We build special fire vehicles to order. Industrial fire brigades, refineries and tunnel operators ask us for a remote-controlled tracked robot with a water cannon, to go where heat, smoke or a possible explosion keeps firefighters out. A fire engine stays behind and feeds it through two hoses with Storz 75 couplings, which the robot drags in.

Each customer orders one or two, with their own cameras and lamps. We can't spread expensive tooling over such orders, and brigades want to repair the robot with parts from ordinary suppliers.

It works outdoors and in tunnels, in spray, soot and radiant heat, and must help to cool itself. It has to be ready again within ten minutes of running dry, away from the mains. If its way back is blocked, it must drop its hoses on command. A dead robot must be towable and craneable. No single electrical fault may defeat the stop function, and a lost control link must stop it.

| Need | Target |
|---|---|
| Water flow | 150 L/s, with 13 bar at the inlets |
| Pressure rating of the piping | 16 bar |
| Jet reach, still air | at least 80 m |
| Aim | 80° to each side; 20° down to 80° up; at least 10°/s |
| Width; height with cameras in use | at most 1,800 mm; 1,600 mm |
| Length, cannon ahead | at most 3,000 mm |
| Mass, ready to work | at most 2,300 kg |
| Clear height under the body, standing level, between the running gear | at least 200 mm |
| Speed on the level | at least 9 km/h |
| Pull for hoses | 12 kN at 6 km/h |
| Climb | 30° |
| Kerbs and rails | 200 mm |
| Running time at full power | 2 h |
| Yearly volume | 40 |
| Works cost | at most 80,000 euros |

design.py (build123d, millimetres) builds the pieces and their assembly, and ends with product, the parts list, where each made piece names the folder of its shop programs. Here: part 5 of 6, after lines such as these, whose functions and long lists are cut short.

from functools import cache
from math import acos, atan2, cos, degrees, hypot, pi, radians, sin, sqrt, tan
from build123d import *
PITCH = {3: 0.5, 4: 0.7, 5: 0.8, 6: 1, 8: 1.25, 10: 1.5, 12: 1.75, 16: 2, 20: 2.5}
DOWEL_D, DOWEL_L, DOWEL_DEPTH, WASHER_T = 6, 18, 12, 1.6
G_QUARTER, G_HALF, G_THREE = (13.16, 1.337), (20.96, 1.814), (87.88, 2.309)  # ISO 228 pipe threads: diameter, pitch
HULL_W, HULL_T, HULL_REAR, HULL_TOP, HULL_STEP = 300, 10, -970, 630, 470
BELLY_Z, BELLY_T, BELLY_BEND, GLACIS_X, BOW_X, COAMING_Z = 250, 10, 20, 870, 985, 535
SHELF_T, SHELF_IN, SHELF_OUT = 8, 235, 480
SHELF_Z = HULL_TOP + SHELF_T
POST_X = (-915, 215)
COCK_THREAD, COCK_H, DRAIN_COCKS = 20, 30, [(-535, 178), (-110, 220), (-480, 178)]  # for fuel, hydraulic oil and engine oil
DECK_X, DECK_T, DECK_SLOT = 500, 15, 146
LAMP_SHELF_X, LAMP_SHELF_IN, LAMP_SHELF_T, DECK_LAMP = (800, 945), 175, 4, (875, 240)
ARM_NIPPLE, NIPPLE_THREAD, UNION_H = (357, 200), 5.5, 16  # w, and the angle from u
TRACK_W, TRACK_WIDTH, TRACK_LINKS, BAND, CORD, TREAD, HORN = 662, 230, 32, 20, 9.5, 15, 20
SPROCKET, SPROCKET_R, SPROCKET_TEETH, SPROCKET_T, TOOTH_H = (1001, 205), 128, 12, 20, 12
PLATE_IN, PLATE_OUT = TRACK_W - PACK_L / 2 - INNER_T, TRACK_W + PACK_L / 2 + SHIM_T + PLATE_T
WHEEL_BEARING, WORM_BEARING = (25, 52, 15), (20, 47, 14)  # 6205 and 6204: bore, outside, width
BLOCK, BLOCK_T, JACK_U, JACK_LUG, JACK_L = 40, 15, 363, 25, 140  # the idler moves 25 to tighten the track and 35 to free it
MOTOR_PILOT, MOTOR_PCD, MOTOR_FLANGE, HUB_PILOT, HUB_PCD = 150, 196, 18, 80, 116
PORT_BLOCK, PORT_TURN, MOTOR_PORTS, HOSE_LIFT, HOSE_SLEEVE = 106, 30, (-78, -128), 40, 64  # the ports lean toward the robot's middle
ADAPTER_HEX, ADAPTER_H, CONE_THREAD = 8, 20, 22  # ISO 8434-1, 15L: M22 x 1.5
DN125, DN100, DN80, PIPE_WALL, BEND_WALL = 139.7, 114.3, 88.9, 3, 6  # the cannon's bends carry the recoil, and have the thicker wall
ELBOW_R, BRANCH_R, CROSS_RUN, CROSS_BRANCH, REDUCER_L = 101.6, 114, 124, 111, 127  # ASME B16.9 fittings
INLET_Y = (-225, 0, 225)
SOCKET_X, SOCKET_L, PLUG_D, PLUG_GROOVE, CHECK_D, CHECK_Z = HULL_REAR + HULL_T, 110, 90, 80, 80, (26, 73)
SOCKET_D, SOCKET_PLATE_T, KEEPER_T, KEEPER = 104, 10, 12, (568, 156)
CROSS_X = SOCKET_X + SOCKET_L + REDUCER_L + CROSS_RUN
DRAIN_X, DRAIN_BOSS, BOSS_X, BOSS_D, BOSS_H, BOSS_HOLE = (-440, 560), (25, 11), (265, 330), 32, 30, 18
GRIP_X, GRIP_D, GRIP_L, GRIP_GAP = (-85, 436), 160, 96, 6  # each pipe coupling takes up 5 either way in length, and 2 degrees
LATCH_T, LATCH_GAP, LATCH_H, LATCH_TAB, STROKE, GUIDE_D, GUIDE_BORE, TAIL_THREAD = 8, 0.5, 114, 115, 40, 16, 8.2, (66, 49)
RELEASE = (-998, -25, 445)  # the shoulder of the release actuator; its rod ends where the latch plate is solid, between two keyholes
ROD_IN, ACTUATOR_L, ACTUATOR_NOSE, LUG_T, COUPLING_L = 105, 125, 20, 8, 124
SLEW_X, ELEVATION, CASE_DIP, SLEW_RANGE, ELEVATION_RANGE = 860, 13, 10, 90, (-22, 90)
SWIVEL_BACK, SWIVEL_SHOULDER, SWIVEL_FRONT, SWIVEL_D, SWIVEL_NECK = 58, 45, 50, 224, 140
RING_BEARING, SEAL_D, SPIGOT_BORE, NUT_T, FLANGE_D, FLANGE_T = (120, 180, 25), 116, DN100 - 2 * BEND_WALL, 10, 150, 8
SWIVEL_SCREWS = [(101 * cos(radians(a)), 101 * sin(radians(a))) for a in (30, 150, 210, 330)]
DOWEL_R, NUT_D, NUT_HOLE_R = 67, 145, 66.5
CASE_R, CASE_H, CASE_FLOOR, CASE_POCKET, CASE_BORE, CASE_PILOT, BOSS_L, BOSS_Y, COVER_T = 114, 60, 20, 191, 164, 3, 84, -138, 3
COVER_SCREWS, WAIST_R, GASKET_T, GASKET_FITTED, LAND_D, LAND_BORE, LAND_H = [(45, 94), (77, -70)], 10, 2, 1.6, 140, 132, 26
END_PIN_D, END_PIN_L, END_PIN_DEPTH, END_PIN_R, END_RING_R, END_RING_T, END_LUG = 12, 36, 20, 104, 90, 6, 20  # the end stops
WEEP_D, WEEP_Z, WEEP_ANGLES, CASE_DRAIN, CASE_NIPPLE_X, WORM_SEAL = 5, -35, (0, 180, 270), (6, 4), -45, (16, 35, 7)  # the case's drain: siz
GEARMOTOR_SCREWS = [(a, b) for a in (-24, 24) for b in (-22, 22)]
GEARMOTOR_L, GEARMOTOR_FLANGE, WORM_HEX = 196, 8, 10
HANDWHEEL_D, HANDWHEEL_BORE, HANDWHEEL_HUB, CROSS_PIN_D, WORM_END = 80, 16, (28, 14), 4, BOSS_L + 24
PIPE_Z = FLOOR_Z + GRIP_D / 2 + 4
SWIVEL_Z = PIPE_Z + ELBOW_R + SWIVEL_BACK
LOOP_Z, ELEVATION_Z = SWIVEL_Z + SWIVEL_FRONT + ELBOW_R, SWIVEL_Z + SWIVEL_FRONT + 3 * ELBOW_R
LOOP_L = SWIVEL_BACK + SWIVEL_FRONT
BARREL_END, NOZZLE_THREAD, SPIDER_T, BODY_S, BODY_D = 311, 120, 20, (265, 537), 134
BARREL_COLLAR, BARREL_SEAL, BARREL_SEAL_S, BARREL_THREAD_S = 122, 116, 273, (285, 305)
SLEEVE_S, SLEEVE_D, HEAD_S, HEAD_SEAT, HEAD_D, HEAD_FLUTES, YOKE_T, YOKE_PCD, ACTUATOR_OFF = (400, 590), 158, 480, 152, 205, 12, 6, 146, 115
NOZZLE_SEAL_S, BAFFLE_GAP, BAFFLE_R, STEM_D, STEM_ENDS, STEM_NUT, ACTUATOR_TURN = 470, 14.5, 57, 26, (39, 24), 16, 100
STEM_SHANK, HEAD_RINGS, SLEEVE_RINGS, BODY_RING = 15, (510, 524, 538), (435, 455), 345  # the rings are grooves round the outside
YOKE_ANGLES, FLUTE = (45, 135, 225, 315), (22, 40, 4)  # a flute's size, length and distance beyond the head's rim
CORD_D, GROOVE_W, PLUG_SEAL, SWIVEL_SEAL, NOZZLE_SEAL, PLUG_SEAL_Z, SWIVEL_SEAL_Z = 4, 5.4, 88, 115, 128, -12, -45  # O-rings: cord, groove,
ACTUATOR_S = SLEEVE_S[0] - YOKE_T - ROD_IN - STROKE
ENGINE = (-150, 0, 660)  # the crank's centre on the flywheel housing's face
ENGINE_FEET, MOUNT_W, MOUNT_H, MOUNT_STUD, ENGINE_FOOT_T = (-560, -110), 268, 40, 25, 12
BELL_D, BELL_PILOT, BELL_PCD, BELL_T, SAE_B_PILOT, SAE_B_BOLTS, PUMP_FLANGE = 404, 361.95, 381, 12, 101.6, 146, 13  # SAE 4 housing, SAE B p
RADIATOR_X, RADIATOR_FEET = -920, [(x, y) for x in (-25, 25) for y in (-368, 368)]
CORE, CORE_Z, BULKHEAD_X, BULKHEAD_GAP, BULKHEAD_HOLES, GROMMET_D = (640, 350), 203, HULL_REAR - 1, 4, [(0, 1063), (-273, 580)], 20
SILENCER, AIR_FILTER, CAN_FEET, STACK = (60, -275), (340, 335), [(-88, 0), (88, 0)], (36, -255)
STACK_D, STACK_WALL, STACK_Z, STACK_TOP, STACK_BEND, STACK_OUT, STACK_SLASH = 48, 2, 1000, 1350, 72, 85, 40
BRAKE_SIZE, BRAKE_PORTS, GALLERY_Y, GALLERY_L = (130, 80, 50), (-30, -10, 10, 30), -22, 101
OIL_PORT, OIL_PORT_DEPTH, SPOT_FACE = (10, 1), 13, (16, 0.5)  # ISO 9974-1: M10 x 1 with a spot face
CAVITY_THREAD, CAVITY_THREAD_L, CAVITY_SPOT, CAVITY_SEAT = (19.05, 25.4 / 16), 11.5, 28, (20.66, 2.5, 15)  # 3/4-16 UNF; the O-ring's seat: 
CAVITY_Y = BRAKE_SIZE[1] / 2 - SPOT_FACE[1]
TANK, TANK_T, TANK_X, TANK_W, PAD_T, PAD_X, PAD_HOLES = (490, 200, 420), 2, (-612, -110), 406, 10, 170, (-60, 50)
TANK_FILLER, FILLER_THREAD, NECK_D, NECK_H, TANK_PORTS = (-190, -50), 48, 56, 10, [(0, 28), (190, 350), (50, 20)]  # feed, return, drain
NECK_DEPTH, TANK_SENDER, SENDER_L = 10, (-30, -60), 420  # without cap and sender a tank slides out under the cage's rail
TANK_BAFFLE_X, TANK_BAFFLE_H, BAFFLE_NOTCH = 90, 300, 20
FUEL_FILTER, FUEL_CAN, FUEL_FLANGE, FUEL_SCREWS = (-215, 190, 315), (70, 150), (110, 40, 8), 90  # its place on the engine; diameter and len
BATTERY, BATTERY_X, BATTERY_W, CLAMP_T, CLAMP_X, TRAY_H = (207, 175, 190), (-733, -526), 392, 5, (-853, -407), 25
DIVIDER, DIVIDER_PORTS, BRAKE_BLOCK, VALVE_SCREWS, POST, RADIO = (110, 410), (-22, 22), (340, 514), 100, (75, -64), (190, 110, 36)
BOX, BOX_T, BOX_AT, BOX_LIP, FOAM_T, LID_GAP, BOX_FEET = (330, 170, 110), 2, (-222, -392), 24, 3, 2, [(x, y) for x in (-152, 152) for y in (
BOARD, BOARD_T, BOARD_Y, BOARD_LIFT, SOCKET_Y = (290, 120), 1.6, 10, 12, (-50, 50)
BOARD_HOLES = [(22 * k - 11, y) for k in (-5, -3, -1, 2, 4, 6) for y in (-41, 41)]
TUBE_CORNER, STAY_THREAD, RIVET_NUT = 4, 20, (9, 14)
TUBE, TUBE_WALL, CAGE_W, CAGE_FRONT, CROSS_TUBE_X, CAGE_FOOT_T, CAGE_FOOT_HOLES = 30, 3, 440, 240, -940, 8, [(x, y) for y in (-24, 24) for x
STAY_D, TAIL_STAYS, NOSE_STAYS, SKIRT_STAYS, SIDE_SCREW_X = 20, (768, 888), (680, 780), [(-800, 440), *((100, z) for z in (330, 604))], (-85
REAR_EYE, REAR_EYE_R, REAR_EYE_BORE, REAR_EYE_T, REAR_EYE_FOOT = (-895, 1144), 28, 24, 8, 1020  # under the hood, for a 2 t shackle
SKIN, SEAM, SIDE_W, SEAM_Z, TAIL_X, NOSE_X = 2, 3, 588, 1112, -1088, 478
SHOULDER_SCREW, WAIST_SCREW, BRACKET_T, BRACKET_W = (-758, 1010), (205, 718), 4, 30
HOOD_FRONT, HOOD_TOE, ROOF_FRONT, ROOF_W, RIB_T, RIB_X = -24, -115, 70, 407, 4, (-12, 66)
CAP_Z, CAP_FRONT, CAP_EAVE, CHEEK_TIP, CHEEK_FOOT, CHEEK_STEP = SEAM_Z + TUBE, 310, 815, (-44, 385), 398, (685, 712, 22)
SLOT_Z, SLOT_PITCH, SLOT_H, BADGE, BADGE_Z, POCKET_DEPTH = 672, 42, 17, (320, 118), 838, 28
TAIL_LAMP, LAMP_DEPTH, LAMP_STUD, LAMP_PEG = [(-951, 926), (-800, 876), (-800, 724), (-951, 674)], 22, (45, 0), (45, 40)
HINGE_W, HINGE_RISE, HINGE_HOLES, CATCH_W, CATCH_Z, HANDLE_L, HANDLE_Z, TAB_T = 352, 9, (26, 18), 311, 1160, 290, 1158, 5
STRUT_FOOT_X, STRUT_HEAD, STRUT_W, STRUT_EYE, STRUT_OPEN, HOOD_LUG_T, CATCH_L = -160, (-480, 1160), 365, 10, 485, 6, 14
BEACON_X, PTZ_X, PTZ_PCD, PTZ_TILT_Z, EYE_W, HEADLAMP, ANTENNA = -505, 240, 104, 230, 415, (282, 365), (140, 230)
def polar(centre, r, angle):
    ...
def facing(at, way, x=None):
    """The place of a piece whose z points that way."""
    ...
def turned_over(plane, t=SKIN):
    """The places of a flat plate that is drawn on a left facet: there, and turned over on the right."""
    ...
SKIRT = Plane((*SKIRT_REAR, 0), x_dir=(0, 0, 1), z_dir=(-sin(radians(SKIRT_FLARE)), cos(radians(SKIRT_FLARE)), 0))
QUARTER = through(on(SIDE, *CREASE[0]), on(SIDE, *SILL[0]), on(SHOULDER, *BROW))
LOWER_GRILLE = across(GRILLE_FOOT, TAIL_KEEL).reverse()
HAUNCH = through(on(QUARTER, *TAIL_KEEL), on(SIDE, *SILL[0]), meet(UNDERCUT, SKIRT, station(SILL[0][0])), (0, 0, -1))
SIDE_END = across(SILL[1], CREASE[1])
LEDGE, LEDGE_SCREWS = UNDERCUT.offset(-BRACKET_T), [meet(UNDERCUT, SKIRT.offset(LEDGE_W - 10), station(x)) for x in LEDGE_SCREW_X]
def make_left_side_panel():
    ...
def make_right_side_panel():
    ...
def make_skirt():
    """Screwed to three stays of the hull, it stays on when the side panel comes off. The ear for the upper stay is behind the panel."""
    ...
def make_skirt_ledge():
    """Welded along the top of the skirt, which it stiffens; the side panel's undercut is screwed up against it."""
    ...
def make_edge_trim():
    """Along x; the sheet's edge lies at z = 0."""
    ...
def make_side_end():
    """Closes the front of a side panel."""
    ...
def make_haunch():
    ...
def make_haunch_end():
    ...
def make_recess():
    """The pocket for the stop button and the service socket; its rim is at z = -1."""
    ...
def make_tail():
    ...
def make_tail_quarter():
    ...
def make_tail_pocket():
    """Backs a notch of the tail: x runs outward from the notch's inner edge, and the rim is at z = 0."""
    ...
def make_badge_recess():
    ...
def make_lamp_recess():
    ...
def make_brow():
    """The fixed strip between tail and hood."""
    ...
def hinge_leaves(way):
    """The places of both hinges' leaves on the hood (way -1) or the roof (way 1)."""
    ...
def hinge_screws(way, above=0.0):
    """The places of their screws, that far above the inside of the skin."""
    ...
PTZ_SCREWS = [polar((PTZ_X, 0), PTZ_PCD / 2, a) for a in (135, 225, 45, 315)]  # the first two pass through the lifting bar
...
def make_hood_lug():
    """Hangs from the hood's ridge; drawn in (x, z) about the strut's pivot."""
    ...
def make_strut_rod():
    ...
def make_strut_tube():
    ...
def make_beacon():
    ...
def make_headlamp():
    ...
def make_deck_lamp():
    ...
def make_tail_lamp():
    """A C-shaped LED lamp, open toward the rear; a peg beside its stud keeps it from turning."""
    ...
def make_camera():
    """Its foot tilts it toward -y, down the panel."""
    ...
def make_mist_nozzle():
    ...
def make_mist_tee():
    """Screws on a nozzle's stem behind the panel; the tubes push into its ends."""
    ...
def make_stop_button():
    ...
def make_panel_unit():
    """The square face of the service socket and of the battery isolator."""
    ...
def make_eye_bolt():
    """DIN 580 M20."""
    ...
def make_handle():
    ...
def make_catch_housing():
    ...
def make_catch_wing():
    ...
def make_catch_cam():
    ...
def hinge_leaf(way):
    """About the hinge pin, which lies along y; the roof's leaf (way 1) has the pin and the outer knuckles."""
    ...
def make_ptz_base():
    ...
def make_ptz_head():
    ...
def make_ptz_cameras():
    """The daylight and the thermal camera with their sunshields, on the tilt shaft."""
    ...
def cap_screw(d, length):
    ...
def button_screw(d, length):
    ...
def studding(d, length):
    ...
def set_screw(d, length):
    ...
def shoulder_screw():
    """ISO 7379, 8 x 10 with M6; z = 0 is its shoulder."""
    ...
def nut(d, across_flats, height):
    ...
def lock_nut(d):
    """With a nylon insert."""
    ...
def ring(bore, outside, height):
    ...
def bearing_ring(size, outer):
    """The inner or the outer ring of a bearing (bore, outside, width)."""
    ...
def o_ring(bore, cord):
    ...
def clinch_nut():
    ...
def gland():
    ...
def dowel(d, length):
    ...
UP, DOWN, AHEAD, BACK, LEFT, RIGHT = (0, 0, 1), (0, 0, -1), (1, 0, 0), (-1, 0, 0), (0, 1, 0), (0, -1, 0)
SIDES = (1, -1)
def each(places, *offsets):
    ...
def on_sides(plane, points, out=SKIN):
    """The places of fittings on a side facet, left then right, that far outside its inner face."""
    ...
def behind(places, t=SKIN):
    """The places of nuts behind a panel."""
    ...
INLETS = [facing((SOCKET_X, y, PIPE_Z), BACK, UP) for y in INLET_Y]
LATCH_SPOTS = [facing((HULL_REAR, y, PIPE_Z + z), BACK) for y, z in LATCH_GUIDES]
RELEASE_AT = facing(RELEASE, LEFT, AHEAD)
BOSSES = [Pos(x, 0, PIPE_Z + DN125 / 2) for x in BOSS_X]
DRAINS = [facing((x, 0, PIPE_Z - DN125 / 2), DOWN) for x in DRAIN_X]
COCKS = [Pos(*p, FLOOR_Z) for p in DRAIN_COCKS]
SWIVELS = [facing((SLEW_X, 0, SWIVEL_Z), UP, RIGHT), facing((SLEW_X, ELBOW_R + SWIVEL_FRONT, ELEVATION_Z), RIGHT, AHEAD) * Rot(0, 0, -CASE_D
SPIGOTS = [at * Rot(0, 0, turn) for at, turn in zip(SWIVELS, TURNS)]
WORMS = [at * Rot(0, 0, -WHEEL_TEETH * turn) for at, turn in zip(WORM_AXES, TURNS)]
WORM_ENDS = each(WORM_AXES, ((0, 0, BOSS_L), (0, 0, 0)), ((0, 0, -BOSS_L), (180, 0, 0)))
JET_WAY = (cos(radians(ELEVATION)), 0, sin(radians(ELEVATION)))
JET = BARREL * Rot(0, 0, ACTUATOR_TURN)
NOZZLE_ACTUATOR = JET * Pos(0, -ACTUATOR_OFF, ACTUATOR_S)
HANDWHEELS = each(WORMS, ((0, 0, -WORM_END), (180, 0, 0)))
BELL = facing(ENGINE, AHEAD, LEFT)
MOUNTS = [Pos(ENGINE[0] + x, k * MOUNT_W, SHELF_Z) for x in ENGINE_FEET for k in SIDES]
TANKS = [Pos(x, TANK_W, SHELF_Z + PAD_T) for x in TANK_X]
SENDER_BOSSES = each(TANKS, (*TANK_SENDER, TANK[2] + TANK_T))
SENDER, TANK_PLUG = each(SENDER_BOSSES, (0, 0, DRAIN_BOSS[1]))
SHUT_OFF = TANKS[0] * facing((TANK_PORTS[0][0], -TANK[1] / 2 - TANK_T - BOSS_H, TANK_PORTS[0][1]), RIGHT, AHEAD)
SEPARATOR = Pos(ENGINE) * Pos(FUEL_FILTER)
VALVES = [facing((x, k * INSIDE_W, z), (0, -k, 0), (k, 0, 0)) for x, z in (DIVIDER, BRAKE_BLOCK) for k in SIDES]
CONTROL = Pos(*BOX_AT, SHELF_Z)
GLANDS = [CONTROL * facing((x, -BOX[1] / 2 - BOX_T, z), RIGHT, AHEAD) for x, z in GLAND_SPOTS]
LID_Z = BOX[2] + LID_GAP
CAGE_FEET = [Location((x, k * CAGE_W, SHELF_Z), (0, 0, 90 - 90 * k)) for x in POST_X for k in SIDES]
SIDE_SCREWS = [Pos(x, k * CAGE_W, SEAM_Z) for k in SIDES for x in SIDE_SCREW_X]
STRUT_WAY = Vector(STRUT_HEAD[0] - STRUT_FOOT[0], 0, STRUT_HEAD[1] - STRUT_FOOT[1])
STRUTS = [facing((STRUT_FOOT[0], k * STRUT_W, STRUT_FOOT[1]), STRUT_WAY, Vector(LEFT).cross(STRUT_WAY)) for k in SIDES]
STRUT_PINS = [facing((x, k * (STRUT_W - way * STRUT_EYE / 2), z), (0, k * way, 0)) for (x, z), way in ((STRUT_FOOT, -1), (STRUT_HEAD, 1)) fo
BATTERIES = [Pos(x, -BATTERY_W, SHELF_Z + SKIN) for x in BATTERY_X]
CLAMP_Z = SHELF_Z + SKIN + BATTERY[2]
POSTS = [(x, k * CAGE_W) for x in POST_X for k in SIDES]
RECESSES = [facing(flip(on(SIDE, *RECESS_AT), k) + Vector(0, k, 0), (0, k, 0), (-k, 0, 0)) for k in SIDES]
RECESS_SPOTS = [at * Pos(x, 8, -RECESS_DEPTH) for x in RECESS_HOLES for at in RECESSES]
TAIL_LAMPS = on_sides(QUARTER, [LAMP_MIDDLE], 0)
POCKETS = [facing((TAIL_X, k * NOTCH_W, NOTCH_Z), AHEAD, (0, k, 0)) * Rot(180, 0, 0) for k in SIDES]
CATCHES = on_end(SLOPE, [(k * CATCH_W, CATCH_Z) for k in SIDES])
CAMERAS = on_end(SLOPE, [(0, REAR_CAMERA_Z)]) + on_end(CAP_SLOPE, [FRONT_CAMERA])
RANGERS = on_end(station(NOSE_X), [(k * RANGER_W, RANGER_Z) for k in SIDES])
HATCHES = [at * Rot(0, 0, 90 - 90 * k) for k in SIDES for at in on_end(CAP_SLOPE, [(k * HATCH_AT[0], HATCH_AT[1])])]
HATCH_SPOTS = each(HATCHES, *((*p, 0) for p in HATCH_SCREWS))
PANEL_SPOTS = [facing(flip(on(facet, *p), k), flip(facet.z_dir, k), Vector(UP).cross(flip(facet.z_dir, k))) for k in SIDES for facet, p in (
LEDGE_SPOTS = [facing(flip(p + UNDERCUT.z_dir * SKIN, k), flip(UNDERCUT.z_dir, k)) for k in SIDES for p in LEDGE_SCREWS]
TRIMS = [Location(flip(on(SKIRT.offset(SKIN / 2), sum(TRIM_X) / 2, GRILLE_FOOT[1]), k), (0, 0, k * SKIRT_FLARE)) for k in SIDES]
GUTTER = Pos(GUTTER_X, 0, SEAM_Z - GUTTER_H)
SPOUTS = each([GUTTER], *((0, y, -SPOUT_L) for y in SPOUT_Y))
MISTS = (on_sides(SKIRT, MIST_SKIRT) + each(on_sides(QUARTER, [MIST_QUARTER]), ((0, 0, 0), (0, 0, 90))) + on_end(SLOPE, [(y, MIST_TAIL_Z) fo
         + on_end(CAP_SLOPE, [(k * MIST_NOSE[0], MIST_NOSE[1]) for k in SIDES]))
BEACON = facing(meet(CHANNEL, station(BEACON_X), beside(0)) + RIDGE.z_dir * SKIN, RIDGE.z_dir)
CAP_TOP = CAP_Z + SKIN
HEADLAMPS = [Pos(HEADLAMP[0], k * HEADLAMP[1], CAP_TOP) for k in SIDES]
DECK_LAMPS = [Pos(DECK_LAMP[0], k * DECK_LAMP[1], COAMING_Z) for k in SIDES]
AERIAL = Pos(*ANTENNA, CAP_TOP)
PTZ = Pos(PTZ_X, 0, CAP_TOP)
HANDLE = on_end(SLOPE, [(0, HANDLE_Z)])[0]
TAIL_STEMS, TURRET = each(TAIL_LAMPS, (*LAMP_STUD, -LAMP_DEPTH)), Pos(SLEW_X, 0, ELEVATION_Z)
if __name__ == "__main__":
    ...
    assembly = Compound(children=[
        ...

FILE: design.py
        facing((REAR_STUB[0], 0, PIPE_Z), AHEAD, DOWN) * make_rear_stub(),  # Rear stub-1
        facing((FRONT_STUB[0], 0, PIPE_Z), AHEAD, DOWN) * make_front_stub(),  # Front stub-1
        *[facing((x, 0, PIPE_Z), AHEAD, UP) * make_pipe_coupling() for x in GRIP_X],  # Pipe coupling
        Pos(CROSS_X, 0, PIPE_Z) * make_cross(),  # Pipe cross-1
        facing((CROSS_X - CROSS_RUN, 0, PIPE_Z), BACK) * reducer(DN80),  # Inlet cone-1
        facing((MAIN_END, 0, PIPE_Z), AHEAD) * reducer(DN100),  # Riser cone-1
        *[facing((CROSS_X, k * CROSS_BRANCH, PIPE_Z), (0, k, 0), BACK) * elbow(DN80, BRANCH_R, 90, PIPE_WALL) for k in (-1, 1)],  # Branch elbow
        *[facing((CROSS_X - BRANCH_R, y, PIPE_Z), BACK) * make_inlet_pipe() for y in INLET_Y[::2]],  # Inlet pipe
        *[at * Rot(180, 0, 0) * make_inlet_socket() for at in INLETS],  # Inlet socket
        facing((SOCKET_X, 0, PIPE_Z), AHEAD, LEFT) * make_socket_plate(),  # Socket plate-1
        *[at * make_check_valve() for at in behind(INLETS, 0)],  # Check valve
        *[at * make_drain_boss() for at in DRAINS],  # Drain boss
        *[at * valve(G_QUARTER[0], 9, 19, 12) for at in each(DRAINS, (0, 0, DRAIN_BOSS[1]))],  # Drain valve
        *[at * make_pipe_boss() for at in BOSSES],  # Pipe boss
        BOSSES[0] * Pos(0, 0, BOSS_H) * valve(G_HALF[0], 14, 56, 90),  # Mist valve-1
        BOSSES[1] * Pos(0, 0, BOSS_H) * valve(G_HALF[0], 14, 28, 60),  # Pressure sensor-1
        *[at * make_hose_tail() for at in INLETS],  # Hose tail
        *[at * o_ring(PLUG_SEAL, CORD_D) for at in each(INLETS, (0, 0, PLUG_SEAL_Z))],  # Hose tail seal
        *[at * make_hose_coupling() for at in each(INLETS[::2], (0, 0, 44))],  # Hose coupling
        INLETS[1] * Pos(0, 0, 44) * make_blank_cap(),  # Blank cap-1
        facing((HULL_REAR - LATCH_GAP - LATCH_T, 0, PIPE_Z), AHEAD, LEFT) * make_latch_plate(),  # Latch plate-1
        facing(Vector(RELEASE) + (0, ROD_IN + LUG_T, 0), RIGHT, AHEAD) * make_latch_ear(),  # Latch ear-1
        *[at * make_latch_guide() for at in LATCH_SPOTS],  # Latch guide
        facing((HULL_REAR - LATCH_ROOM, 0, PIPE_Z), BACK, LEFT) * make_keeper(),  # Keeper-1
        *[at * cap_screw(8, 40) for at in each(LATCH_SPOTS, (0, 0, LATCH_ROOM + KEEPER_T))],  # Keeper screw
        RELEASE_AT * make_actuator_lug(),  # Actuator lug-1
        *[at * make_actuator_case() for at in (RELEASE_AT, NOZZLE_ACTUATOR)],  # Actuator case
        *[at * make_actuator_rod() for at in (RELEASE_AT, NOZZLE_ACTUATOR * Pos(0, 0, STROKE))],  # Actuator rod
        *[at * nut(20, 30, 10) for at in each((RELEASE_AT, NOZZLE_ACTUATOR), (0, 0, LUG_T))],  # Actuator nut
        *[at * cap_screw(8, 20) for at in (RELEASE_AT * Pos(0, 0, ROD_IN + LUG_T), NOZZLE_ACTUATOR * Pos(0, 0, ROD_IN + STROKE + YOKE_T))],  # Rod screw

        *[at * elbow(DN100, ELBOW_R, 90, BEND_WALL) for at in (facing((SLEW_X - ELBOW_R, 0, PIPE_Z), AHEAD, UP), facing((SLEW_X, 0, SWIVEL_Z + SWIVEL_FRONT), UP, LEFT), facing((SLEW_X, ELBOW_R, ELEVATION_Z), RIGHT, JET_WAY))],  # Elbow
        facing((SLEW_X, ELBOW_R, LOOP_Z), LEFT) * make_loop_pipe(),  # Loop pipe-1
        facing((SLEW_X, ELBOW_R + LOOP_L, LOOP_Z), LEFT, UP) * elbow(DN100, ELBOW_R, 180, BEND_WALL),  # Return bend-1
        *[at * make_swivel_housing() for at in SWIVELS],  # Swivel housing
        *[at * o_ring(SWIVEL_SEAL, CORD_D) for at in each(SWIVELS, (0, 0, SWIVEL_SEAL_Z))],  # Swivel seal
        *[at * make_spigot() for at in SPIGOTS],  # Spigot
        *[at * make_seal_land() for at in each(SPIGOTS, (0, 0, SWIVEL_FRONT))],  # Seal land
        SPIGOTS[0] * Pos(0, 0, SWIVEL_FRONT + LAND_H - END_RING_T) * make_slew_stop(),  # Slew stop-1
        SPIGOTS[1] * Pos(0, 0, SWIVEL_FRONT + LAND_H - END_RING_T) * make_elevation_stop(),  # Elevation stop-1
        *[at * dowel(END_PIN_D, END_PIN_L) for at in each(SWIVELS, (0, END_PIN_R, CASE_H - END_PIN_DEPTH))],  # Stop pin

        *[at * bearing_ring(RING_BEARING, False) for at in each(SPIGOTS, (0, 0, -RING_BEARING[2]))],  # Swivel bearing inner
        *[at * bearing_ring(RING_BEARING, True) for at in each(SWIVELS, (0, 0, -RING_BEARING[2]))],  # Swivel bearing outer
        *[at * make_ring_nut() for at in each(SPIGOTS, (0, 0, -RING_BEARING[2] - NUT_T))],  # Ring nut
        *[at * set_screw(5, NUT_T) for at in each(SPIGOTS, *(((*p, -RING_BEARING[2] - NUT_T), (180, 0, 0)) for p in NUT_LOCKS))],  # Ring nut screw
        *[at * make_worm_wheel() for at in SPIGOTS],  # Worm wheel
        *[at * dowel(DOWEL_D, DOWEL_L) for at in each(SPIGOTS, *((0, k * DOWEL_R, SWIVEL_FRONT - DOWEL_L) for k in SIDES))],  # Dowel
        *[at * make_gear_case() for at in SWIVELS],  # Gear case
        *[at * cap_screw(10, 75) for at in each(SWIVELS[:1], *(((x, y, -SWIVEL_SHOULDER - DECK_T), (180, 0, 0)) for x, y in SWIVEL_SCREWS))],  # Slew screw
        *[at * cap_screw(10, 60) for at in each(SWIVELS[1:], *(((x, y, -SWIVEL_SHOULDER), (180, 0, 0)) for x, y in SWIVEL_SCREWS))],  # Elevation screw
        *[at * make_case_gasket() for at in each(SWIVELS, (0, 0, CASE_H))],  # Case gasket
        *[at * make_case_cover() for at in each(SWIVELS, *(((0, 0, CASE_H + GASKET_FITTED + COVER_T / 2), (0, turn, 0)) for turn in (0, 180)))],  # Case cover
        *[at * button_screw(5, 12) for at in each(SWIVELS, *((k * x, y, CASE_H + GASKET_FITTED + COVER_T) for k in SIDES for x, y in COVER_SCREWS))],  # Cover screw
        *[at * make_worm() for at in WORMS],  # Worm
        *[at * bearing_ring(WORM_BEARING, False) for at in each(WORM_ENDS, (0, 0, -WORM_BEARING[2]))],  # Worm bearing inner
        *[at * bearing_ring(WORM_BEARING, True) for at in each(WORM_ENDS, (0, 0, -WORM_BEARING[2]))],  # Worm bearing outer
        *[at * make_gearmotor_case() for at in WORM_ENDS[::2]],  # Gearmotor case
        *[at * make_gearmotor_shaft() for at in each(WORMS, (0, 0, BOSS_L))],  # Gearmotor shaft
        *[at * make_worm_cap() for at in WORM_ENDS[1::2]],  # Worm cap
        *[at * ring(*WORM_SEAL) for at in each(WORM_ENDS[1::2], (0, 0, GEARMOTOR_FLANGE - WORM_SEAL[2]))],  # Worm seal
        *[at * cap_screw(5, 16) for at in each(WORM_ENDS, *((y, z, GEARMOTOR_FLANGE) for y, z in GEARMOTOR_SCREWS))],  # Flange screw
        *[at * make_handwheel() for at in HANDWHEELS],  # Handwheel
        *[at * dowel(CROSS_PIN_D, HANDWHEEL_HUB[0]) for at in each(WORMS, ((0, HANDWHEEL_HUB[0] / 2, CROSS_PIN_Z), (90, 0, 0)))],  # Cross pin
        JET * make_barrel(),  # Barrel-1
        JET * Pos(0, 0, ACTUATOR_S) * make_barrel_lug(),  # Barrel lug-1
        JET * Pos(0, 0, BARREL_SEAL_S) * o_ring(BARREL_SEAL, CORD_D),  # Barrel seal-1
        JET * make_nozzle_body(),  # Nozzle body-1
        JET * Pos(0, 0, NOZZLE_SEAL_S) * o_ring(NOZZLE_SEAL, CORD_D),  # Nozzle seal-1
        JET * Pos(0, 0, BARREL_END) * make_spider(),  # Spider-1
        JET * make_baffle_stem(),  # Baffle stem-1
        JET * make_baffle(),  # Baffle-1
        JET * Pos(0, 0, BARREL_END - STEM_NUT) * nut(16, 24, STEM_NUT),  # Baffle nut-1
        JET * make_sleeve(),  # Sleeve-1
        JET * make_nozzle_head(),  # Nozzle head-1
        JET * Pos(0, 0, SLEEVE_S[0] - YOKE_T) * make_yoke(),  # Yoke-1
        *[JET * Location((*polar((0, 0), YOKE_PCD / 2, a), SLEEVE_S[0] - YOKE_T), (180, 0, 0)) * cap_screw(5, 16) for a in YOKE_ANGLES],  # Yoke screw

        *[at * make_engine_mount() for at in MOUNTS],  # Engine mount
        *[at * lock_nut(12) for at in behind(MOUNTS, SHELF_T)],  # Mount nut
        Pos(ENGINE) * make_engine(),  # Engine-1
        *[at * cap_screw(12, 25) for at in each(MOUNTS, (0, 0, MOUNT_H + ENGINE_FOOT_T))],  # Engine screw
        BELL * Pos(0, 0, -45) * make_coupling(),  # Coupling-1
        *[BELL * Pos(*polar((0, 0), 120, 45 + 90 * k), -35) * cap_screw(10, 25) for k in range(4)],  # Coupling screw
        BELL * make_pump_plate(),  # Pump plate-1
        *[BELL * Pos(y, z, BELL_T) * cap_screw(10, 30) for y, z in BELL_SCREWS],  # Bell screw
        BELL * Pos(0, 0, BELL_T) * make_pump(),  # Pump-1
        *[BELL * Pos(k * SAE_B_BOLTS / 2, 0, BELL_T + PUMP_FLANGE) * cap_screw(12, 25) for k in SIDES],  # Pump screw
        Pos(RADIATOR_X, 0, SHELF_Z) * make_radiator(),  # Radiator-1
        Pos(0, 0, SHELF_Z) * make_heat_shield(),  # Heat shield-1
        Pos(*SILENCER, SHELF_Z) * make_silencer(),  # Silencer-1
        Location((*STACK, STACK_Z), (0, 0, -90)) * make_exhaust_stack(),  # Exhaust stack-1
        Pos(*STACK, STACK_Z + 50) * make_exhaust_clamp(),  # Exhaust clamp-1
        Pos(*AIR_FILTER, SHELF_Z) * make_air_filter(),  # Air filter-1
        *[Pos(x0 + x, y0 + y, SHELF_Z + 6) * cap_screw(8, 14) for (x0, y0), feet in (((RADIATOR_X, 0), RADIATOR_FEET), (SILENCER, CAN_FEET), (AIR_FILTER, CAN_FEET)) for x, y in feet],  # Foot screw
        *[at * make_tank_shell() for at in TANKS],  # Tank shell
        *[at * make_tank_front() for at in TANKS],  # Tank front
        *[at * facing((k * TANK_BAFFLE_X, TANK[1] / 2, TANK_T), AHEAD, LEFT) * make_tank_baffle() for at in TANKS for k in SIDES],  # Tank baffle
        *[at * make_drain_boss() for at in SENDER_BOSSES],  # Sender boss
        SENDER * make_level_sender(),  # Level sender-1
        TANK_PLUG * set_screw(G_QUARTER[0], 10),  # Tank plug-1
        SHUT_OFF * make_fuel_valve(),  # Fuel valve-1
        SEPARATOR * make_fuel_filter(),  # Fuel filter-1
        *[Pos(ENGINE) * facing(at + (0, FUEL_FLANGE[2], 0), LEFT) * cap_screw(8, 20) for at in FILTER_SCREWS],  # Filter screw
        *[at * make_tank_pad() for at in each(TANKS, *((k * PAD_X, 0, -PAD_T) for k in SIDES))],  # Tank pad
        *[at * make_filler_neck() for at in each(TANKS, (*TANK_FILLER, TANK[2] + TANK_T))],  # Filler neck
        *[at * make_filler_cap() for at in each(TANKS, (*TANK_FILLER, TANK[2] + TANK_T + NECK_H))],  # Filler cap
        *[at * make_pipe_boss() for at in each(TANKS, *(((x, -TANK[1] / 2 - TANK_T, z), (90, 0, 0)) for x, z in TANK_PORTS))],  # Tank boss
        *[at * cap_screw(8, 16) for at in each(TANKS, *(((k * PAD_X, y, -PAD_T - SHELF_T), (180, 0, 0)) for k in SIDES for y in PAD_HOLES))],  # Tank screw
        *[at * valve(COCK_THREAD, BELLY_T, 27, COCK_H) for at in COCKS],  # Drain cock
        *[at * make_flow_divider() for at in VALVES[:2]],  # Flow divider
        VALVES[2] * make_brake_block(),  # Brake block-1
        VALVES[2] * Location((0, CAVITY_Y, BRAKE_SIZE[2] / 2), (-90, 0, 0)) * make_brake_valve(),  # Brake valve-1
        VALVES[2] * facing((SPOT_FACE[1] - BRAKE_SIZE[0] / 2, GALLERY_Y, BRAKE_SIZE[2] / 2), BACK) * set_screw(10, 8),  # Gallery plug-1
        VALVES[3] * make_oil_filter(),  # Oil filter-1
        *[at * cap_screw(8, 60) for at in each(VALVES, *((k * VALVE_SCREWS / 2, 0, 50) for k in SIDES))],  # Valve screw
        Pos(sum(BATTERY_X) / 2, -BATTERY_W, SHELF_Z) * make_battery_tray(),  # Battery tray-1
        *[at * make_battery() for at in BATTERIES],  # Battery
        Pos(sum(CLAMP_X) / 2, -BATTERY_W, CLAMP_Z) * make_battery_clamp(),  # Battery clamp-1
        *[Pos(x, -BATTERY_W, CLAMP_Z + 20) * studding(8, 220) for x in CLAMP_X],  # Battery rod
        *[Pos(x, -BATTERY_W, CLAMP_Z + CLAMP_T) * lock_nut(8) for x in CLAMP_X],  # Battery nut
        CONTROL * make_control_box(),  # Control box-1
        *[CONTROL * facing((k * BOX[0] / 2, 0, 0), (k, 0, 0), (0, k, 0)) * make_box_end() for k in SIDES],  # Box end
        *[CONTROL * Pos(x, y, z) * ring(6.4, 12, WASHER_T) for spots, z in ((BOX_FEET, BOX_T), (RADIO_SCREWS, LID_Z + BOX_T)) for x, y in spots],  # Sealing washer
        *[CONTROL * Pos(x, y, z + WASHER_T) * button_screw(6, 12) for spots, z in ((BOX_FEET, BOX_T), (RADIO_SCREWS, LID_Z + BOX_T)) for x, y in spots],  # Box screw
        *[CONTROL * Pos(x, BOARD_Y + y, 0) * ring(3, 4.2, BOARD_LIFT) for x, y in BOARD_HOLES],  # Standoff
        CONTROL * Pos(0, BOARD_Y, BOARD_LIFT) * make_controller_board(),  # Controller board-1
        *[CONTROL * Pos(x, BOARD_Y + y, BOARD_LIFT + BOARD_T) * cap_screw(3, 8) for x, y in BOARD_HOLES],  # Board screw
        *[at * gland() for at in GLANDS],  # Gland
        *[at * nut(12, 15, 5) for at in behind(GLANDS, BOX_T)],  # Gland nut
        CONTROL * Pos(0, 0, BOX[2]) * make_box_gasket(),  # Box gasket-1
        *[CONTROL * Pos(x, y, BOX[2]) * ring(6.4, 12, LID_GAP) for x, y in LID_SCREWS],  # Lid spacer
        CONTROL * Pos(0, 0, LID_Z) * make_box_lid(),  # Box lid-1
        CONTROL * Pos(0, 0, LID_Z) * make_radio(),  # Radio-1
        *[CONTROL * Pos(x, y, LID_Z + BOX_T) * button_screw(6, 10) for x, y in LID_SCREWS],  # Lid screw
        *[at * clinch_nut() for at in behind([CONTROL * Pos(x, y, BOX[2]) for x, y in LID_SCREWS], BOX_T) + behind(hinge_screws(1) + hinge_screws(-1), 0) + behind(HATCH_SPOTS)],  # Clinch nut

        *[at * make_cage_foot() for at in CAGE_FEET],  # Cage foot
        *[at * cap_screw(8, 16) for at in each(CAGE_FEET, *((x, y, CAGE_FOOT_T) for x, y in CAGE_FOOT_HOLES))],  # Cage screw
        *[facing((x, y, SHELF_Z + CAGE_FOOT_T), BACK, UP) * make_cage_post() for x, y in POSTS],  # Cage post
        *[Pos(0, k * CAGE_W, RAIL_Z) * make_cage_rail() for k in SIDES],  # Cage rail
        *[at * ring(6, *RIVET_NUT) for at in behind(SIDE_SCREWS, 0)],  # Rivet nut
        *[at * make_strut_boss() for at in STRUT_PINS[:2]],  # Strut boss
        Location((CROSS_TUBE_X, 0, RAIL_Z), (0, 0, 90)) * make_cross_tube(),  # Cross tube-1
        Pos(POST_X[1], 0, SEAM_Z + TUBE / 2) * make_lifting_bar(),  # Lifting bar-1
        *[facing((0, k * (CAGE_W - (TUBE + REAR_EYE_T) / 2), 0), RIGHT, AHEAD) * make_lifting_lug() for k in SIDES],  # Lifting lug
        *[facing((TAIL_X + POCKET_DEPTH + SKIN, k * CAGE_W, z), BACK) * make_tail_stay() for k in SIDES for z in TAIL_STAYS],  # Tail stay
        *[facing((NOSE_X, k * CAGE_W, z), AHEAD) * make_nose_stay() for k in SIDES for z in NOSE_STAYS],  # Nose stay
        *[at * make_shoulder_bracket() for at in PANEL_SPOTS[::2]],  # Shoulder bracket
        *[at * make_side_stay() for at in PANEL_SPOTS[1::2]],  # Side stay
        facing((BULKHEAD_X, 0, 0), AHEAD, LEFT) * make_bulkhead(),  # Bulkhead-1
        *[facing((BULKHEAD_X, *p), AHEAD) * make_cable_grommet() for p in BULKHEAD_HOLES],  # Cable grommet
        GUTTER * make_gutter(),  # Gutter-1
        *[at * make_gutter_spout() for at in SPOUTS],  # Gutter spout
        *[facing((x, 0, 0), AHEAD, LEFT) * make_roof_rib() for x in RIB_X],  # Roof rib
        Location() * make_roof(),  # Roof-1
        Location() * make_brow(),  # Brow-1
        *[at * make_catch_tab() for at in each(CATCHES, (0, 0, -SKIN))],  # Catch tab
        Location() * make_left_side_panel(),  # Left side panel-1
        Location() * make_right_side_panel(),  # Right side panel-1
        *[at * make_skirt() for at in turned_over(SKIRT)],  # Skirt
        *[at * make_skirt_ledge() for at in turned_over(LEDGE, BRACKET_T)],  # Skirt ledge
        *[at * make_side_end() for at in turned_over(SIDE_END)],  # Side end
        *[at * make_haunch() for at in turned_over(HAUNCH)],  # Haunch
        *[at * make_haunch_end() for at in turned_over(LOWER_GRILLE.offset(-SEAM))],  # Haunch end
        *[at * make_recess() for at in RECESSES],  # Recess
        *[at * button_screw(6, 16) for at in each(SIDE_SCREWS, (0, 0, SKIN))],  # Side screw
        *[at * button_screw(6, 12) for at in each(PANEL_SPOTS, (0, 0, SKIN))],  # Panel screw
        *[at * button_screw(6, 10) for at in LEDGE_SPOTS],  # Ledge screw
        *[at * make_edge_trim() for at in TRIMS],  # Edge trim
        *[at * button_screw(8, 16) for at in on_sides(SKIRT, SKIRT_STAYS)],  # Skirt screw
        *[at * make_panel_unit() for at in RECESS_SPOTS[:1]],  # Service socket
        *[at * make_panel_unit() for at in RECESS_SPOTS[1:2]],  # Isolator
        *[at * make_stop_button() for at in RECESS_SPOTS[2:]],  # Stop button
        *[at * nut(22, 27, 5) for at in behind(RECESS_SPOTS + CATCHES)],  # Panel nut
        Location() * make_tail(),  # Tail-1
        *[at * make_tail_quarter() for at in turned_over(QUARTER)],  # Tail quarter
        *[at * make_tail_pocket() for at in POCKETS],  # Tail pocket
        facing((TAIL_X, 0, BADGE_Z), BACK, RIGHT) * make_badge_recess(),  # Badge recess-1
        *[at * make_lamp_recess() for at in TAIL_LAMPS],  # Lamp recess
        *[at * make_tail_lamp() for at in each(TAIL_LAMPS, (0, 0, -LAMP_DEPTH))],  # Tail lamp
        *[facing((TAIL_X + POCKET_DEPTH, k * CAGE_W, z), BACK) * button_screw(6, 16) for k in SIDES for z in TAIL_STAYS],  # Tail screw
        Location() * make_nose(),  # Nose-1
        Location() * make_nose_cap(),  # Nose cap-1
        Location() * make_left_cheek(),  # Left cheek-1
        Location() * make_right_cheek(),  # Right cheek-1
        *[facing((NOSE_X + SKIN, k * CAGE_W, z), AHEAD) * button_screw(6, 16) for k in SIDES for z in NOSE_STAYS],  # Nose screw
        *[at * make_nose_hatch() for at in HATCHES],  # Nose hatch
        *[at * button_screw(6, 12) for at in each(HATCH_SPOTS, (0, 0, SKIN))],  # Hatch screw
        Location() * make_hood(),  # Hood-1
        Location() * make_left_hood_wing(),  # Left hood wing-1
        Location() * make_right_hood_wing(),  # Right hood wing-1
        Location() * make_hood_end(),  # Hood end-1
        *[at * hinge_leaf(1) for at in hinge_leaves(1)],  # Hinge pin leaf
        *[at * hinge_leaf(-1) for at in hinge_leaves(-1)],  # Hinge eye leaf
        *[at * button_screw(6, 10) for at in hinge_screws(1, SKIN + 3) + hinge_screws(-1, SKIN + 3)],  # Hinge screw
        HANDLE * make_handle(),  # Handle-1
        *[at * button_screw(6, 12) for at in behind(each([HANDLE], *((k * HANDLE_L / 2, 0, 0) for k in SIDES)))],  # Handle screw
        *[at * make_catch_housing() for at in CATCHES],  # Catch housing
        *[at * make_catch_wing() for at in CATCHES],  # Catch wing
        *[at * make_catch_cam() for at in CATCHES],  # Catch cam
        *[at * button_screw(6, 8) for at in behind(CATCHES, CATCH_L + 4.1)],  # Catch screw
        *[facing((STRUT_HEAD[0], k * (STRUT_W - (STRUT_EYE + HOOD_LUG_T) / 2), STRUT_HEAD[1]), RIGHT, AHEAD) * make_hood_lug() for k in SIDES],  # Hood lug
        *[at * make_strut_rod() for at in STRUTS],  # Strut rod
        *[at * make_strut_tube() for at in each(STRUTS, (0, 0, STRUT_WAY.length))],  # Strut tube
        *[at * shoulder_screw() for at in STRUT_PINS],  # Strut screw
        *[at * nut(6, 10, 3) for at in behind(STRUT_PINS[2:], HOOD_LUG_T)],  # Strut nut
        BEACON * make_beacon(),  # Beacon-1
        *[at * make_camera() for at in CAMERAS],  # Camera
        *[at * valve(16, 16, 28, 12) for at in RANGERS],  # Range sensor
        *[at * nut(16, 22, 5) for at in behind([BEACON, *CAMERAS, *RANGERS])],  # Stem nut
        *[at * make_headlamp() for at in HEADLAMPS],  # Headlamp
        *[at * make_deck_lamp() for at in DECK_LAMPS],  # Deck lamp
        AERIAL * valve(12, 16, 90, 28),  # Antenna-1
        *[at * nut(12, 18, 6) for at in behind([*TAIL_STEMS, *HEADLAMPS, AERIAL]) + behind(DECK_LAMPS, LAMP_SHELF_T)],  # Lamp nut
        *[at * make_mist_nozzle() for at in MISTS],  # Mist nozzle
        *[at * make_mist_tee() for at in behind(MISTS)],  # Mist tee
        *[Pos(POST_X[1], k * EYE_W, CAP_TOP) * make_eye_bolt() for k in SIDES],  # Eye bolt
        PTZ * make_ptz_base(),  # Camera head base-1
        PTZ * make_ptz_head(),  # Camera head pan-1
        PTZ * Pos(0, 0, PTZ_TILT_Z) * make_ptz_cameras(),  # Camera head tilt-1
        *[Location((*p, SEAM_Z), (180, 0, 0)) * cap_screw(6, 40) for p in PTZ_SCREWS[:2]],  # Camera head bolt

        *[Location((*p, CAP_Z), (180, 0, 0)) * cap_screw(6, 12) for p in PTZ_SCREWS[2:]],  # Camera head screw
    ])

    RED, GREY, BLACK = "#dc1c34 paint", "#565d67 paint", "#1b1c1f paint"
    S355, S235, CRMO, SHEET, INOX, ALU = "structural steel S355", "mild steel S235", "alloy steel 42CrMo4", "steel DC01", "stainless steel 304", "aluminium 6061-T6"

    def made(material, finish, *names, **more):
        return {name: {"folder": name.lower().replace(" ", "_"), "material": material, "finish": finish, **more} for name in names}

    def standard(what, *names):
        return {name: {"bought": what} for name in names}

    def unit(what, finish, material="steel", threads=(), **grams):
        """A bought unit: the grams of each of its pieces, by name."""
        return {name.replace("_", " "): {"bought": what, "finish": finish, "material": material, "grams": g, **({"threads": list(threads)} if threads else {})} for name, g in grams.items()}

    def thread(male, d, start, end, pitch=None):
        return {"male": male, "d": d, "pitch": pitch or PITCH[d], "from": start if isinstance(start, tuple) else (0, 0, start), "to": end if isinstance(end, tuple) else (0, 0, end)}

    WHEEL_MOTOR = "radial-piston wheel motor 213 mL 250 bar with spring-applied brake, brake release screw and speed pickup"
    GEARMOTOR = "geared servo motor 24 V 120 W 120 rpm 7.6 Nm with built-in CAN drive and multi-turn absolute encoder"
    ACTUATOR = "screw actuator 24 V 30 W 1200 N, 40 stroke, with 10k potentiometer"
    CATCH = "quarter-turn catch M22 with wing knob and detent"
    DAMPER = "telescopic damper 14/40, 75 stroke, 6 kN at 1 m/s, with bushed eyes and a bump rubber of 90 Shore A"
    CAMERA_HEAD = "pan-tilt servo unit 24 V 40 W with daylight and thermal camera"
    pieces = {
        **made(S355, RED, "Belly", "Hull side", "Rail", "Deck", "Left shelf", "Gusset", "Lamp shelf", "Abutment", "Damper lug", "Arm stop", "Tow eye", "Cross member", "Cage foot", "Cage post", "Lifting lug"),
        **made(CRMO, RED, "Arm pin"), **made(CRMO, BLACK, "Stub axle"),  # from bar that is sold quenched and tempered
        **made(S355, RED, "Right shelf", threads=[thread(False, 8, (x, BATTERY_W, 0), (x, BATTERY_W, SHELF_T)) for x in CLAMP_X]),
        **made(S355, BLACK, "Rear plate", "Actuator lug", "Arm plate", "Arm web", "Arm tube", "Stop lever", "Rock stop", "Spring seat", "Spring pilot", "Inner plate", "Outer plate", "Rock tube", "Tie"),
        **made(S355, BLACK, "Jack lug", threads=[thread(False, 10, -JACK_LUG / 2, JACK_LUG / 2)]),
        **made(S235, RED, "Short skirt stay", "Long skirt stay", "Cage rail", "Cross tube", "Lifting bar", "Tail stay", "Nose stay", "Roof rib", "Catch tab", "Strut boss", "Hood lug",
               "Shoulder bracket", "Side stay", "Gutter spout", "Skirt ledge"),
        **made(SHEET, RED, "Roof", "Brow", "Left side panel", "Right side panel", "Skirt", "Side end", "Haunch", "Haunch end", "Recess", "Hood", "Left hood wing", "Right hood wing", "Hood end", "Battery tray", "Heat shield", "Gutter"),
        **made(SHEET, BLACK, "Bulkhead"),
        **made(SHEET, GREY, "Tail", "Tail quarter", "Tail pocket", "Badge recess", "Lamp recess", "Nose", "Nose cap", "Left cheek", "Right cheek", "Left guard", "Right guard", "Control box", "Box end", "Box lid", "Nose hatch"),
        **made(S235, "zinc steel", "Tension block", "Battery clamp", "End cap", "Guard spacer"),
        **made("steel C45", "zinc steel", "Wheel axle", "Idler axle"),
        **made("steel C45", "blackened steel", "Worm"),
        **made("steel C45", "zinc steel", "Ring nut", threads=[thread(False, RING_BEARING[0], 0, NUT_T, 2)]),
        **made("steel C45", BLACK, "Road wheel"),
        **made("wear steel 450 HB", BLACK, "Sprocket"),
        **made("spring steel", BLACK, "Spring"),
        **made("phosphor bronze", "bronze", "Bush", "Worm wheel"),
        **made(ALU, BLACK, "Idler", "Mud cap", "Gear case", "Case cover", "Worm cap", "Nozzle head", "Yoke"),
        **made(ALU, "aluminium", "Hose tail", "Sleeve", "Brake block"),
        **made(ALU, "black anodised", "Nozzle body", threads=[thread(False, NOZZLE_THREAD, BARREL_THREAD_S[0] - 3, BARREL_END - 4, 2)]),
        **made(INOX, "stainless steel", "Main pipe", "Rear stub", "Front stub", "Inlet pipe", "Loop pipe", "Drain boss", "Pipe boss", "Socket plate", "Keeper", "Latch plate", "Latch ear", "Swivel housing", "Spigot", "Seal land", "Barrel lug",
               "Exhaust stack", "Tank shell", "Tank front", "Tank baffle", "Tank pad", "Spider", "Wheel shim", "Slew stop", "Elevation stop"),
        **made(INOX, "stainless steel", "Filler neck", threads=[thread(False, FILLER_THREAD, -NECK_DEPTH, NECK_H, 2)]),
        **made(INOX, "stainless steel", "Barrel", threads=[thread(True, NOZZLE_THREAD, *BARREL_THREAD_S, 2)]),
        **made(INOX, "stainless steel", "Baffle stem", threads=[thread(True, 16, STEM_S[0] - STEM_ENDS[0], STEM_S[0] - STEM_SHANK - 4), thread(True, 16, STEM_S[1] + 4, STEM_S[1] + STEM_ENDS[1])]),
        **made(ALU, "aluminium", "Baffle", threads=[thread(False, 16, STEM_S[1], STEM_S[1] + STEM_ENDS[1] + 4)]),
        **made(INOX, "stainless steel", "Inlet socket", threads=[thread(False, CHECK_D, CHECK_Z[0], CHECK_Z[1] - 4, 2)]),
        "Tank boss": {"folder": "pipe_boss", "material": INOX, "finish": "stainless steel"},
        "Sender boss": {"folder": "drain_boss", "material": INOX, "finish": "stainless steel"},
        **made("brass C360", "brass", "Latch guide"),
        **made("rubber EPDM", "black rubber", "Case gasket"),
        **made("foam", "black foam", "Box gasket"),
        **made("FR4", "green", "Controller board"),

        # Screws from M10 up are class 10.9, the others 8.8 or stainless. Threads without a lock nut go together with threadlocker, pipe threads and the gallery plug with sealant.
        **standard("ISO10642 M12x30", "End cap screw"), **standard("ISO4032 M10", "Jack nut"), **standard("ISO4762 M12x100", "Damper screw"), **standard("ISO7089 M12", "Damper washer"),
        **unit("socket screw M10x140, threaded to the head", "zinc steel", threads=[thread(True, 10, 0, -JACK_L)], Jack_screw=85),
        **unit("weld nut DIN 929 M12", BLACK, threads=[thread(False, 12, 0, 10)], Weld_nut=14),
        **standard("ISO4762 M12x25", "Engine screw", "Pump screw"), **standard("ISO7040 M12", "Mount nut"), **standard("ISO4762 M12x35", "Motor screw", "Sprocket screw"),
        **standard("ISO4762 M10x25", "Coupling screw"), **standard("ISO4762 M10x30", "Bell screw"),
        **standard("ISO4762 M10x60", "Elevation screw"), **standard("ISO4762 M10x75", "Slew screw"),
        **standard("ISO4762 M8x14", "Foot screw"), **standard("ISO4762 M8x16", "Tank screw", "Cage screw"), **standard("ISO4762 M8x20", "Rod screw", "Filter screw"), **standard("ISO4762 M8x40", "Keeper screw"),
        **standard("ISO4762 M8x60", "Valve screw"), **standard("ROD M8x220", "Battery rod"), **standard("ISO7040 M8", "Battery nut"),
        **unit("stainless A2 lock nut DIN 985 M16", "stainless steel", INOX, [thread(False, 16, 0, STEM_NUT)], Baffle_nut=34),
        **unit("taper plug DIN 906 M10 x 1", "zinc steel", threads=[thread(True, OIL_PORT[0], 0, -8, OIL_PORT[1])], Gallery_plug=4),
        **standard("ISO4026 M5x10", "Ring nut screw"), **standard("ISO4762 M6x12", "Camera head screw"), **standard("ISO4762 M6x40", "Camera head bolt"),
        **standard("ISO7380 M5x12", "Cover screw"), **standard("ISO4762 M5x16", "Flange screw", "Yoke screw"), **standard("ISO4762 M3x8", "Board screw"),
        **standard("ISO7380 M10x35", "Guard screw"), **standard("ISO7380 M8x16", "Skirt screw"), **standard("ISO7380 M6x8", "Catch screw"), **standard("ISO7380 M6x10", "Lid screw", "Hinge screw", "Ledge screw"),
        **standard("ISO7380 M6x12", "Box screw", "Handle screw", "Panel screw", "Hatch screw"), **standard("ISO7380 M6x16", "Side screw", "Tail screw", "Nose screw"),
        **standard("ISO4035 M6", "Strut nut"), **unit("bonded sealing washer M6", "stainless steel", INOX, Sealing_washer=1),
        **unit("slotted spring pin ISO 8752 4 x 28", "blackened steel", "spring steel", Cross_pin=2),
        **standard("ISO4035 M12", "Lamp nut"), **unit("thin nut M20 x 1.5", "zinc steel", threads=[thread(False, 20, 0, 10, 1.5)], Actuator_nut=35),
        **standard("CLINCH M6", "Clinch nut"), **standard("ISO2338 6x18", "Dowel", "Cap dowel"), **standard(f"ISO2338 {END_PIN_D}x{END_PIN_L}", "Stop pin"),
        **unit("radial shaft seal 16 x 35 x 7", "black rubber", "rubber NBR", Worm_seal=9),
        **standard("STANDOFF M3x12", "Standoff"),  # blind ones, which keep the box's floor tight
        **unit("blind rivet nut M6, thin head", "zinc steel", threads=[thread(False, 6, 0, RIVET_NUT[1])], Rivet_nut=4),
        **unit("shoulder screw ISO 7379 8 x 10, M6", "blackened steel", threads=[thread(True, 6, 0, -11)], Strut_screw=11),
        **unit("grease nipple DIN 71412 M6", "zinc steel", threads=[thread(True, 6, 0, -NIPPLE_THREAD)], Grease_nipple=4),
        **unit("straight compression union M6 for 6 mm grease pipe", "zinc steel", threads=[thread(True, 6, 0, -NIPPLE_THREAD)], Grease_union=9),
        **unit("oval grommet 130 x 40 for 10 mm plate", "black rubber", "rubber NBR", Port_grommet=20),
        **unit("cable grommet 20 x 10 for 2 mm sheet", "black rubber", "rubber EPDM", Cable_grommet=2), **unit("edge trim 8 x 14 for 2 mm sheet", "black rubber", "rubber EPDM", Edge_trim=30),
        **standard("BEARING 6205", "Wheel bearing inner", "Wheel bearing outer"), **standard("BEARING 6204", "Worm bearing inner", "Worm bearing outer"),
        **standard(f"ORING {PLUG_SEAL}x{CORD_D}", "Hose tail seal"), **standard(f"ORING {SWIVEL_SEAL}x{CORD_D}", "Swivel seal"), **standard(f"ORING {NOZZLE_SEAL}x{CORD_D}", "Nozzle seal"),
        **standard(f"ORING {BARREL_SEAL}x{CORD_D}", "Barrel seal"), **unit("spacer ring 6.4 x 12 x 2", "aluminium", "aluminium", Lid_spacer=0.5),
        **unit("flange bolt DIN 6921 M12x45", "zinc steel", threads=[thread(True, 12, 0, -45)], Idler_bolt=60),
        **unit("bolt with captive washer ISO 10644 M12x30, large series", "zinc steel", threads=[thread(True, 12, 0, -30)], Axle_bolt=62),
        **unit(DAMPER, BLACK, Damper_tube=750, Damper_rod=430), **unit(DAMPER, "black rubber", "rubber NR", Bump_rubber=45),
        **unit("rubber track 230 x 72 x 32, steel cored", "black rubber", "rubber NR", Track=27000),
        **unit(WHEEL_MOTOR, "#e0a63a paint", threads=[thread(False, G_HALF[0], (0, PORT_BLOCK, z), (0, PORT_BLOCK - 18, z), G_HALF[1]) for z in MOTOR_PORTS], Track_motor_case=24000),
        **unit("straight stud adapter G1/2 to 15L, ISO 8434-1", "zinc steel", threads=[thread(True, G_HALF[0], 0, -14, G_HALF[1]), thread(True, CONE_THREAD, ADAPTER_HEX, ADAPTER_H, 1.5)], Port_adapter=75),
        **unit("hose elbow 15L with swivel nut and crimped sleeve", "zinc steel", threads=[thread(False, CONE_THREAD, ADAPTER_HEX + 2, ADAPTER_H, 1.5)], Hose_elbow=230),
        **unit(WHEEL_MOTOR, "#e0a63a paint", threads=[thread(False, 12, (*p, TRACK_W - SPROCKET_T / 2 - PLATE_IN), (*p, TRACK_W - SPROCKET_T / 2 - PLATE_IN - 15))
                                                      for p in (polar((0, 0), HUB_PCD / 2, 72 * k) for k in range(5))], Track_motor_hub=6000),
        **unit("reducing cross DN125 x DN80, butt weld", "stainless steel", INOX, Pipe_cross=2900),
        **unit("concentric pipe cone DN125 x DN80, butt weld", "stainless steel", INOX, Inlet_cone=1100),
        **unit("concentric pipe cone DN125 x DN100, butt weld", "stainless steel", INOX, Riser_cone=1200),
        **unit("elbow 90 DN80 long radius, butt weld", "stainless steel", INOX, Branch_elbow=1150),
        **unit("elbow 90 DN100 short radius, schedule 40, butt weld", "stainless steel", INOX, Elbow=2600),
        **unit("return bend 180 DN100 short radius, schedule 40, butt weld", "stainless steel", INOX, Return_bend=5200),
        **unit("pipe coupling clamp 139.7 PN16, axially restrained, with EPDM sleeve", "stainless steel", INOX, Pipe_coupling=2200),
        **unit("screw-in check valve M80 x 2", "stainless steel", INOX, [thread(True, CHECK_D, CHECK_Z[0] + 2, CHECK_Z[1], 2)], Check_valve=450),
        **unit("solenoid water valve G1/2 24 V 8 W", "brass", "brass", [thread(True, G_HALF[0], 0, -14, G_HALF[1])], Mist_valve=600),
        **unit("drain valve G1/4, which shuts by itself above 0.3 bar", "brass", "brass", [thread(True, G_QUARTER[0], 0, -9, G_QUARTER[1])], Drain_valve=25),
        **unit("pressure sensor G1/2 16 bar, 24 V, output 0.5 to 4.5 V", "stainless steel", INOX, [thread(True, G_HALF[0], 0, -14, G_HALF[1])], Pressure_sensor=150),
        **unit("Storz 75 coupling, G3 female to hose", "aluminium", "aluminium", [thread(False, G_THREE[0], 0, 22, G_THREE[1])], Hose_coupling=1250),
        **unit("Storz 75 head, G3 female, with blank cap", "aluminium", "aluminium", [thread(False, G_THREE[0], 0, 22, G_THREE[1])], Blank_cap=1050),
        **unit(ACTUATOR, BLACK, "aluminium", [thread(True, 20, 0, ACTUATOR_NOSE, 1.5)], Actuator_case=550),
        **unit(ACTUATOR, "stainless steel", INOX, [thread(False, 8, ROD_IN, ROD_IN - 16)], Actuator_rod=180),
        **unit("sealed crossed roller bearing RB12025UU, 120 x 180 x 25", "steel", Swivel_bearing_inner=1150, Swivel_bearing_outer=1470),
        **unit(GEARMOTOR, BLACK, Gearmotor_case=1900, Gearmotor_shaft=55),
        **unit("solid disc handwheel 80, bore 16, cross-drilled", "black plastic", "PA6", Handwheel=70),
        **unit("rubber engine mount 60 x 40, M12", "black rubber", "steel", [thread(True, 12, 0, -MOUNT_STUD), thread(False, 12, MOUNT_H, MOUNT_H - 16)], Engine_mount=300),
        **unit("diesel engine 46.3 kW 2200 rpm, water cooled, with electronic governor on CAN, fuel lift pump, glow plugs, 24 V starter and 60 A alternator", "#3c4450 paint", "cast iron",
               [thread(False, 10, (0, y, z), (-20, y, z)) for y, z in BELL_SCREWS] + [thread(False, 8, tuple(at), tuple(at - (0, 16, 0))) for at in FILTER_SCREWS]
               + [thread(False, 10, (-45, *p), (-65, *p)) for p in (polar((0, 0), 120, 45 + 90 * k) for k in range(4))], Engine=240000),
        **unit("flywheel coupling, splined SAE B", "black plastic", Coupling=3200),
        **unit("pump mounting flange SAE 4 to SAE B", "zinc steel", threads=[thread(False, 12, (k * SAE_B_BOLTS / 2, 0, BELL_T), (k * SAE_B_BOLTS / 2, 0, 0)) for k in SIDES], Pump_plate=12200),
        **unit("tandem variable piston pump 2 x 45 mL with charge pump, pressure cut-off, bypass valves and 24 V proportional controls", BLACK, "cast iron", Pump=52000),
        **unit("radiator with oil cooler and fan shroud", BLACK, "aluminium", Radiator=24000),
        **unit("insulated spark-arresting silencer", "stainless steel", INOX, Silencer=6500),
        **unit("engine air filter", "black plastic", "PP", Air_filter=2000),
        **unit("filler cap M48 x 2 with breather and dipstick", "black plastic", "PA6", [thread(True, FILLER_THREAD, 0, -18, 2)], Filler_cap=85),
        **unit("solenoid fuel shut-off valve G1/2 24 V 8 W, normally closed, with pick-up tube", "brass", "brass", [thread(True, G_HALF[0], 0, -14, G_HALF[1])], Fuel_valve=380),
        **unit("diesel filter with water separator and hand primer", "white paint", "aluminium", Fuel_filter=750),
        **unit("capacitive fuel level sensor G1/4, 420 long, 24 V, output 0.5 to 4.5 V", "stainless steel", INOX, [thread(True, G_QUARTER[0], 0, -10, G_QUARTER[1])], Level_sender=160),
        **unit("taper plug DIN 906 R1/4", "stainless steel", INOX, [thread(True, G_QUARTER[0], 0, -10, G_QUARTER[1])], Tank_plug=8),
        **unit("flush oil drain cock M20 x 1.5, opened from below", "brass", "brass", [thread(True, COCK_THREAD, 0, -BELLY_T, 1.5)], Drain_cock=120),
        **unit("stepped exhaust band clamp 54 to 48", "stainless steel", INOX, Exhaust_clamp=110),
        **unit("hydraulic oil flow divider 100 L/min", "blackened steel", Flow_divider=4600),
        **unit("3/2 solenoid cartridge valve SAE 08-3 with its seals, 24 V 18 W", BLACK, threads=[thread(True, CAVITY_THREAD[0], 0, 1 - CAVITY_THREAD_L, CAVITY_THREAD[1])], Brake_valve=400),
        **unit("charge oil filter with spin-on element", "white paint", "aluminium", Oil_filter=1400),
        **unit("lead-acid battery 12 V 50 Ah", "black plastic", "PP", Battery=13500),
        **unit("cable gland M12 x 1.5", "black plastic", "PA6", [thread(True, 12, 0, -8, 1.5)], Gland=5),
        **unit("gland nut M12 x 1.5", "black plastic", "PA6", [thread(False, 12, 0, 5, 1.5)], Gland_nut=1),
        **unit("radio receiver with two stop relays and cable back-up, and four-channel video transmitter, 24 V 15 W", BLACK, "aluminium", [thread(False, 6, (x, y, 0), (x, y, -12)) for x, y in RADIO_SCREWS], Radio=700),
        **unit("eight-pole socket for the wired control, M22, with a cap that bridges its two stop loops", "black plastic", "PA6", [thread(True, 22, 0, -34, 1.5)], Service_socket=120),
        **unit("battery isolator 24 V 300 A with 40 A fuse, M22", "black plastic", "PA6", [thread(True, 22, 0, -34, 1.5)], Isolator=220),
        **unit("emergency stop button, latching, with two opening contacts, M22", "#e01820 plastic", "PA6", [thread(True, 22, 0, -34, 1.5)], Stop_button=70),
        **unit("panel nut M22 x 1.5", "black plastic", "PA6", [thread(False, 22, 0, 5, 1.5)], Panel_nut=3),
        **unit("LED tail lamp 24 V 5 W", "#ff2a40 plastic", "PC", [thread(True, 12, (*LAMP_STUD, 0), (*LAMP_STUD, -14))], Tail_lamp=250),
        **unit("butt hinge 72 x 60", RED, Hinge_pin_leaf=95, Hinge_eye_leaf=70),
        **unit("bow handle 290, M6", "chrome", "aluminium", [thread(False, 6, (k * HANDLE_L / 2, 0, 0), (k * HANDLE_L / 2, 0, 12)) for k in SIDES], Handle=140),
        **unit(CATCH, "stainless steel", INOX, [thread(True, 22, 0, -CATCH_L, 1.5)], Catch_housing=45),
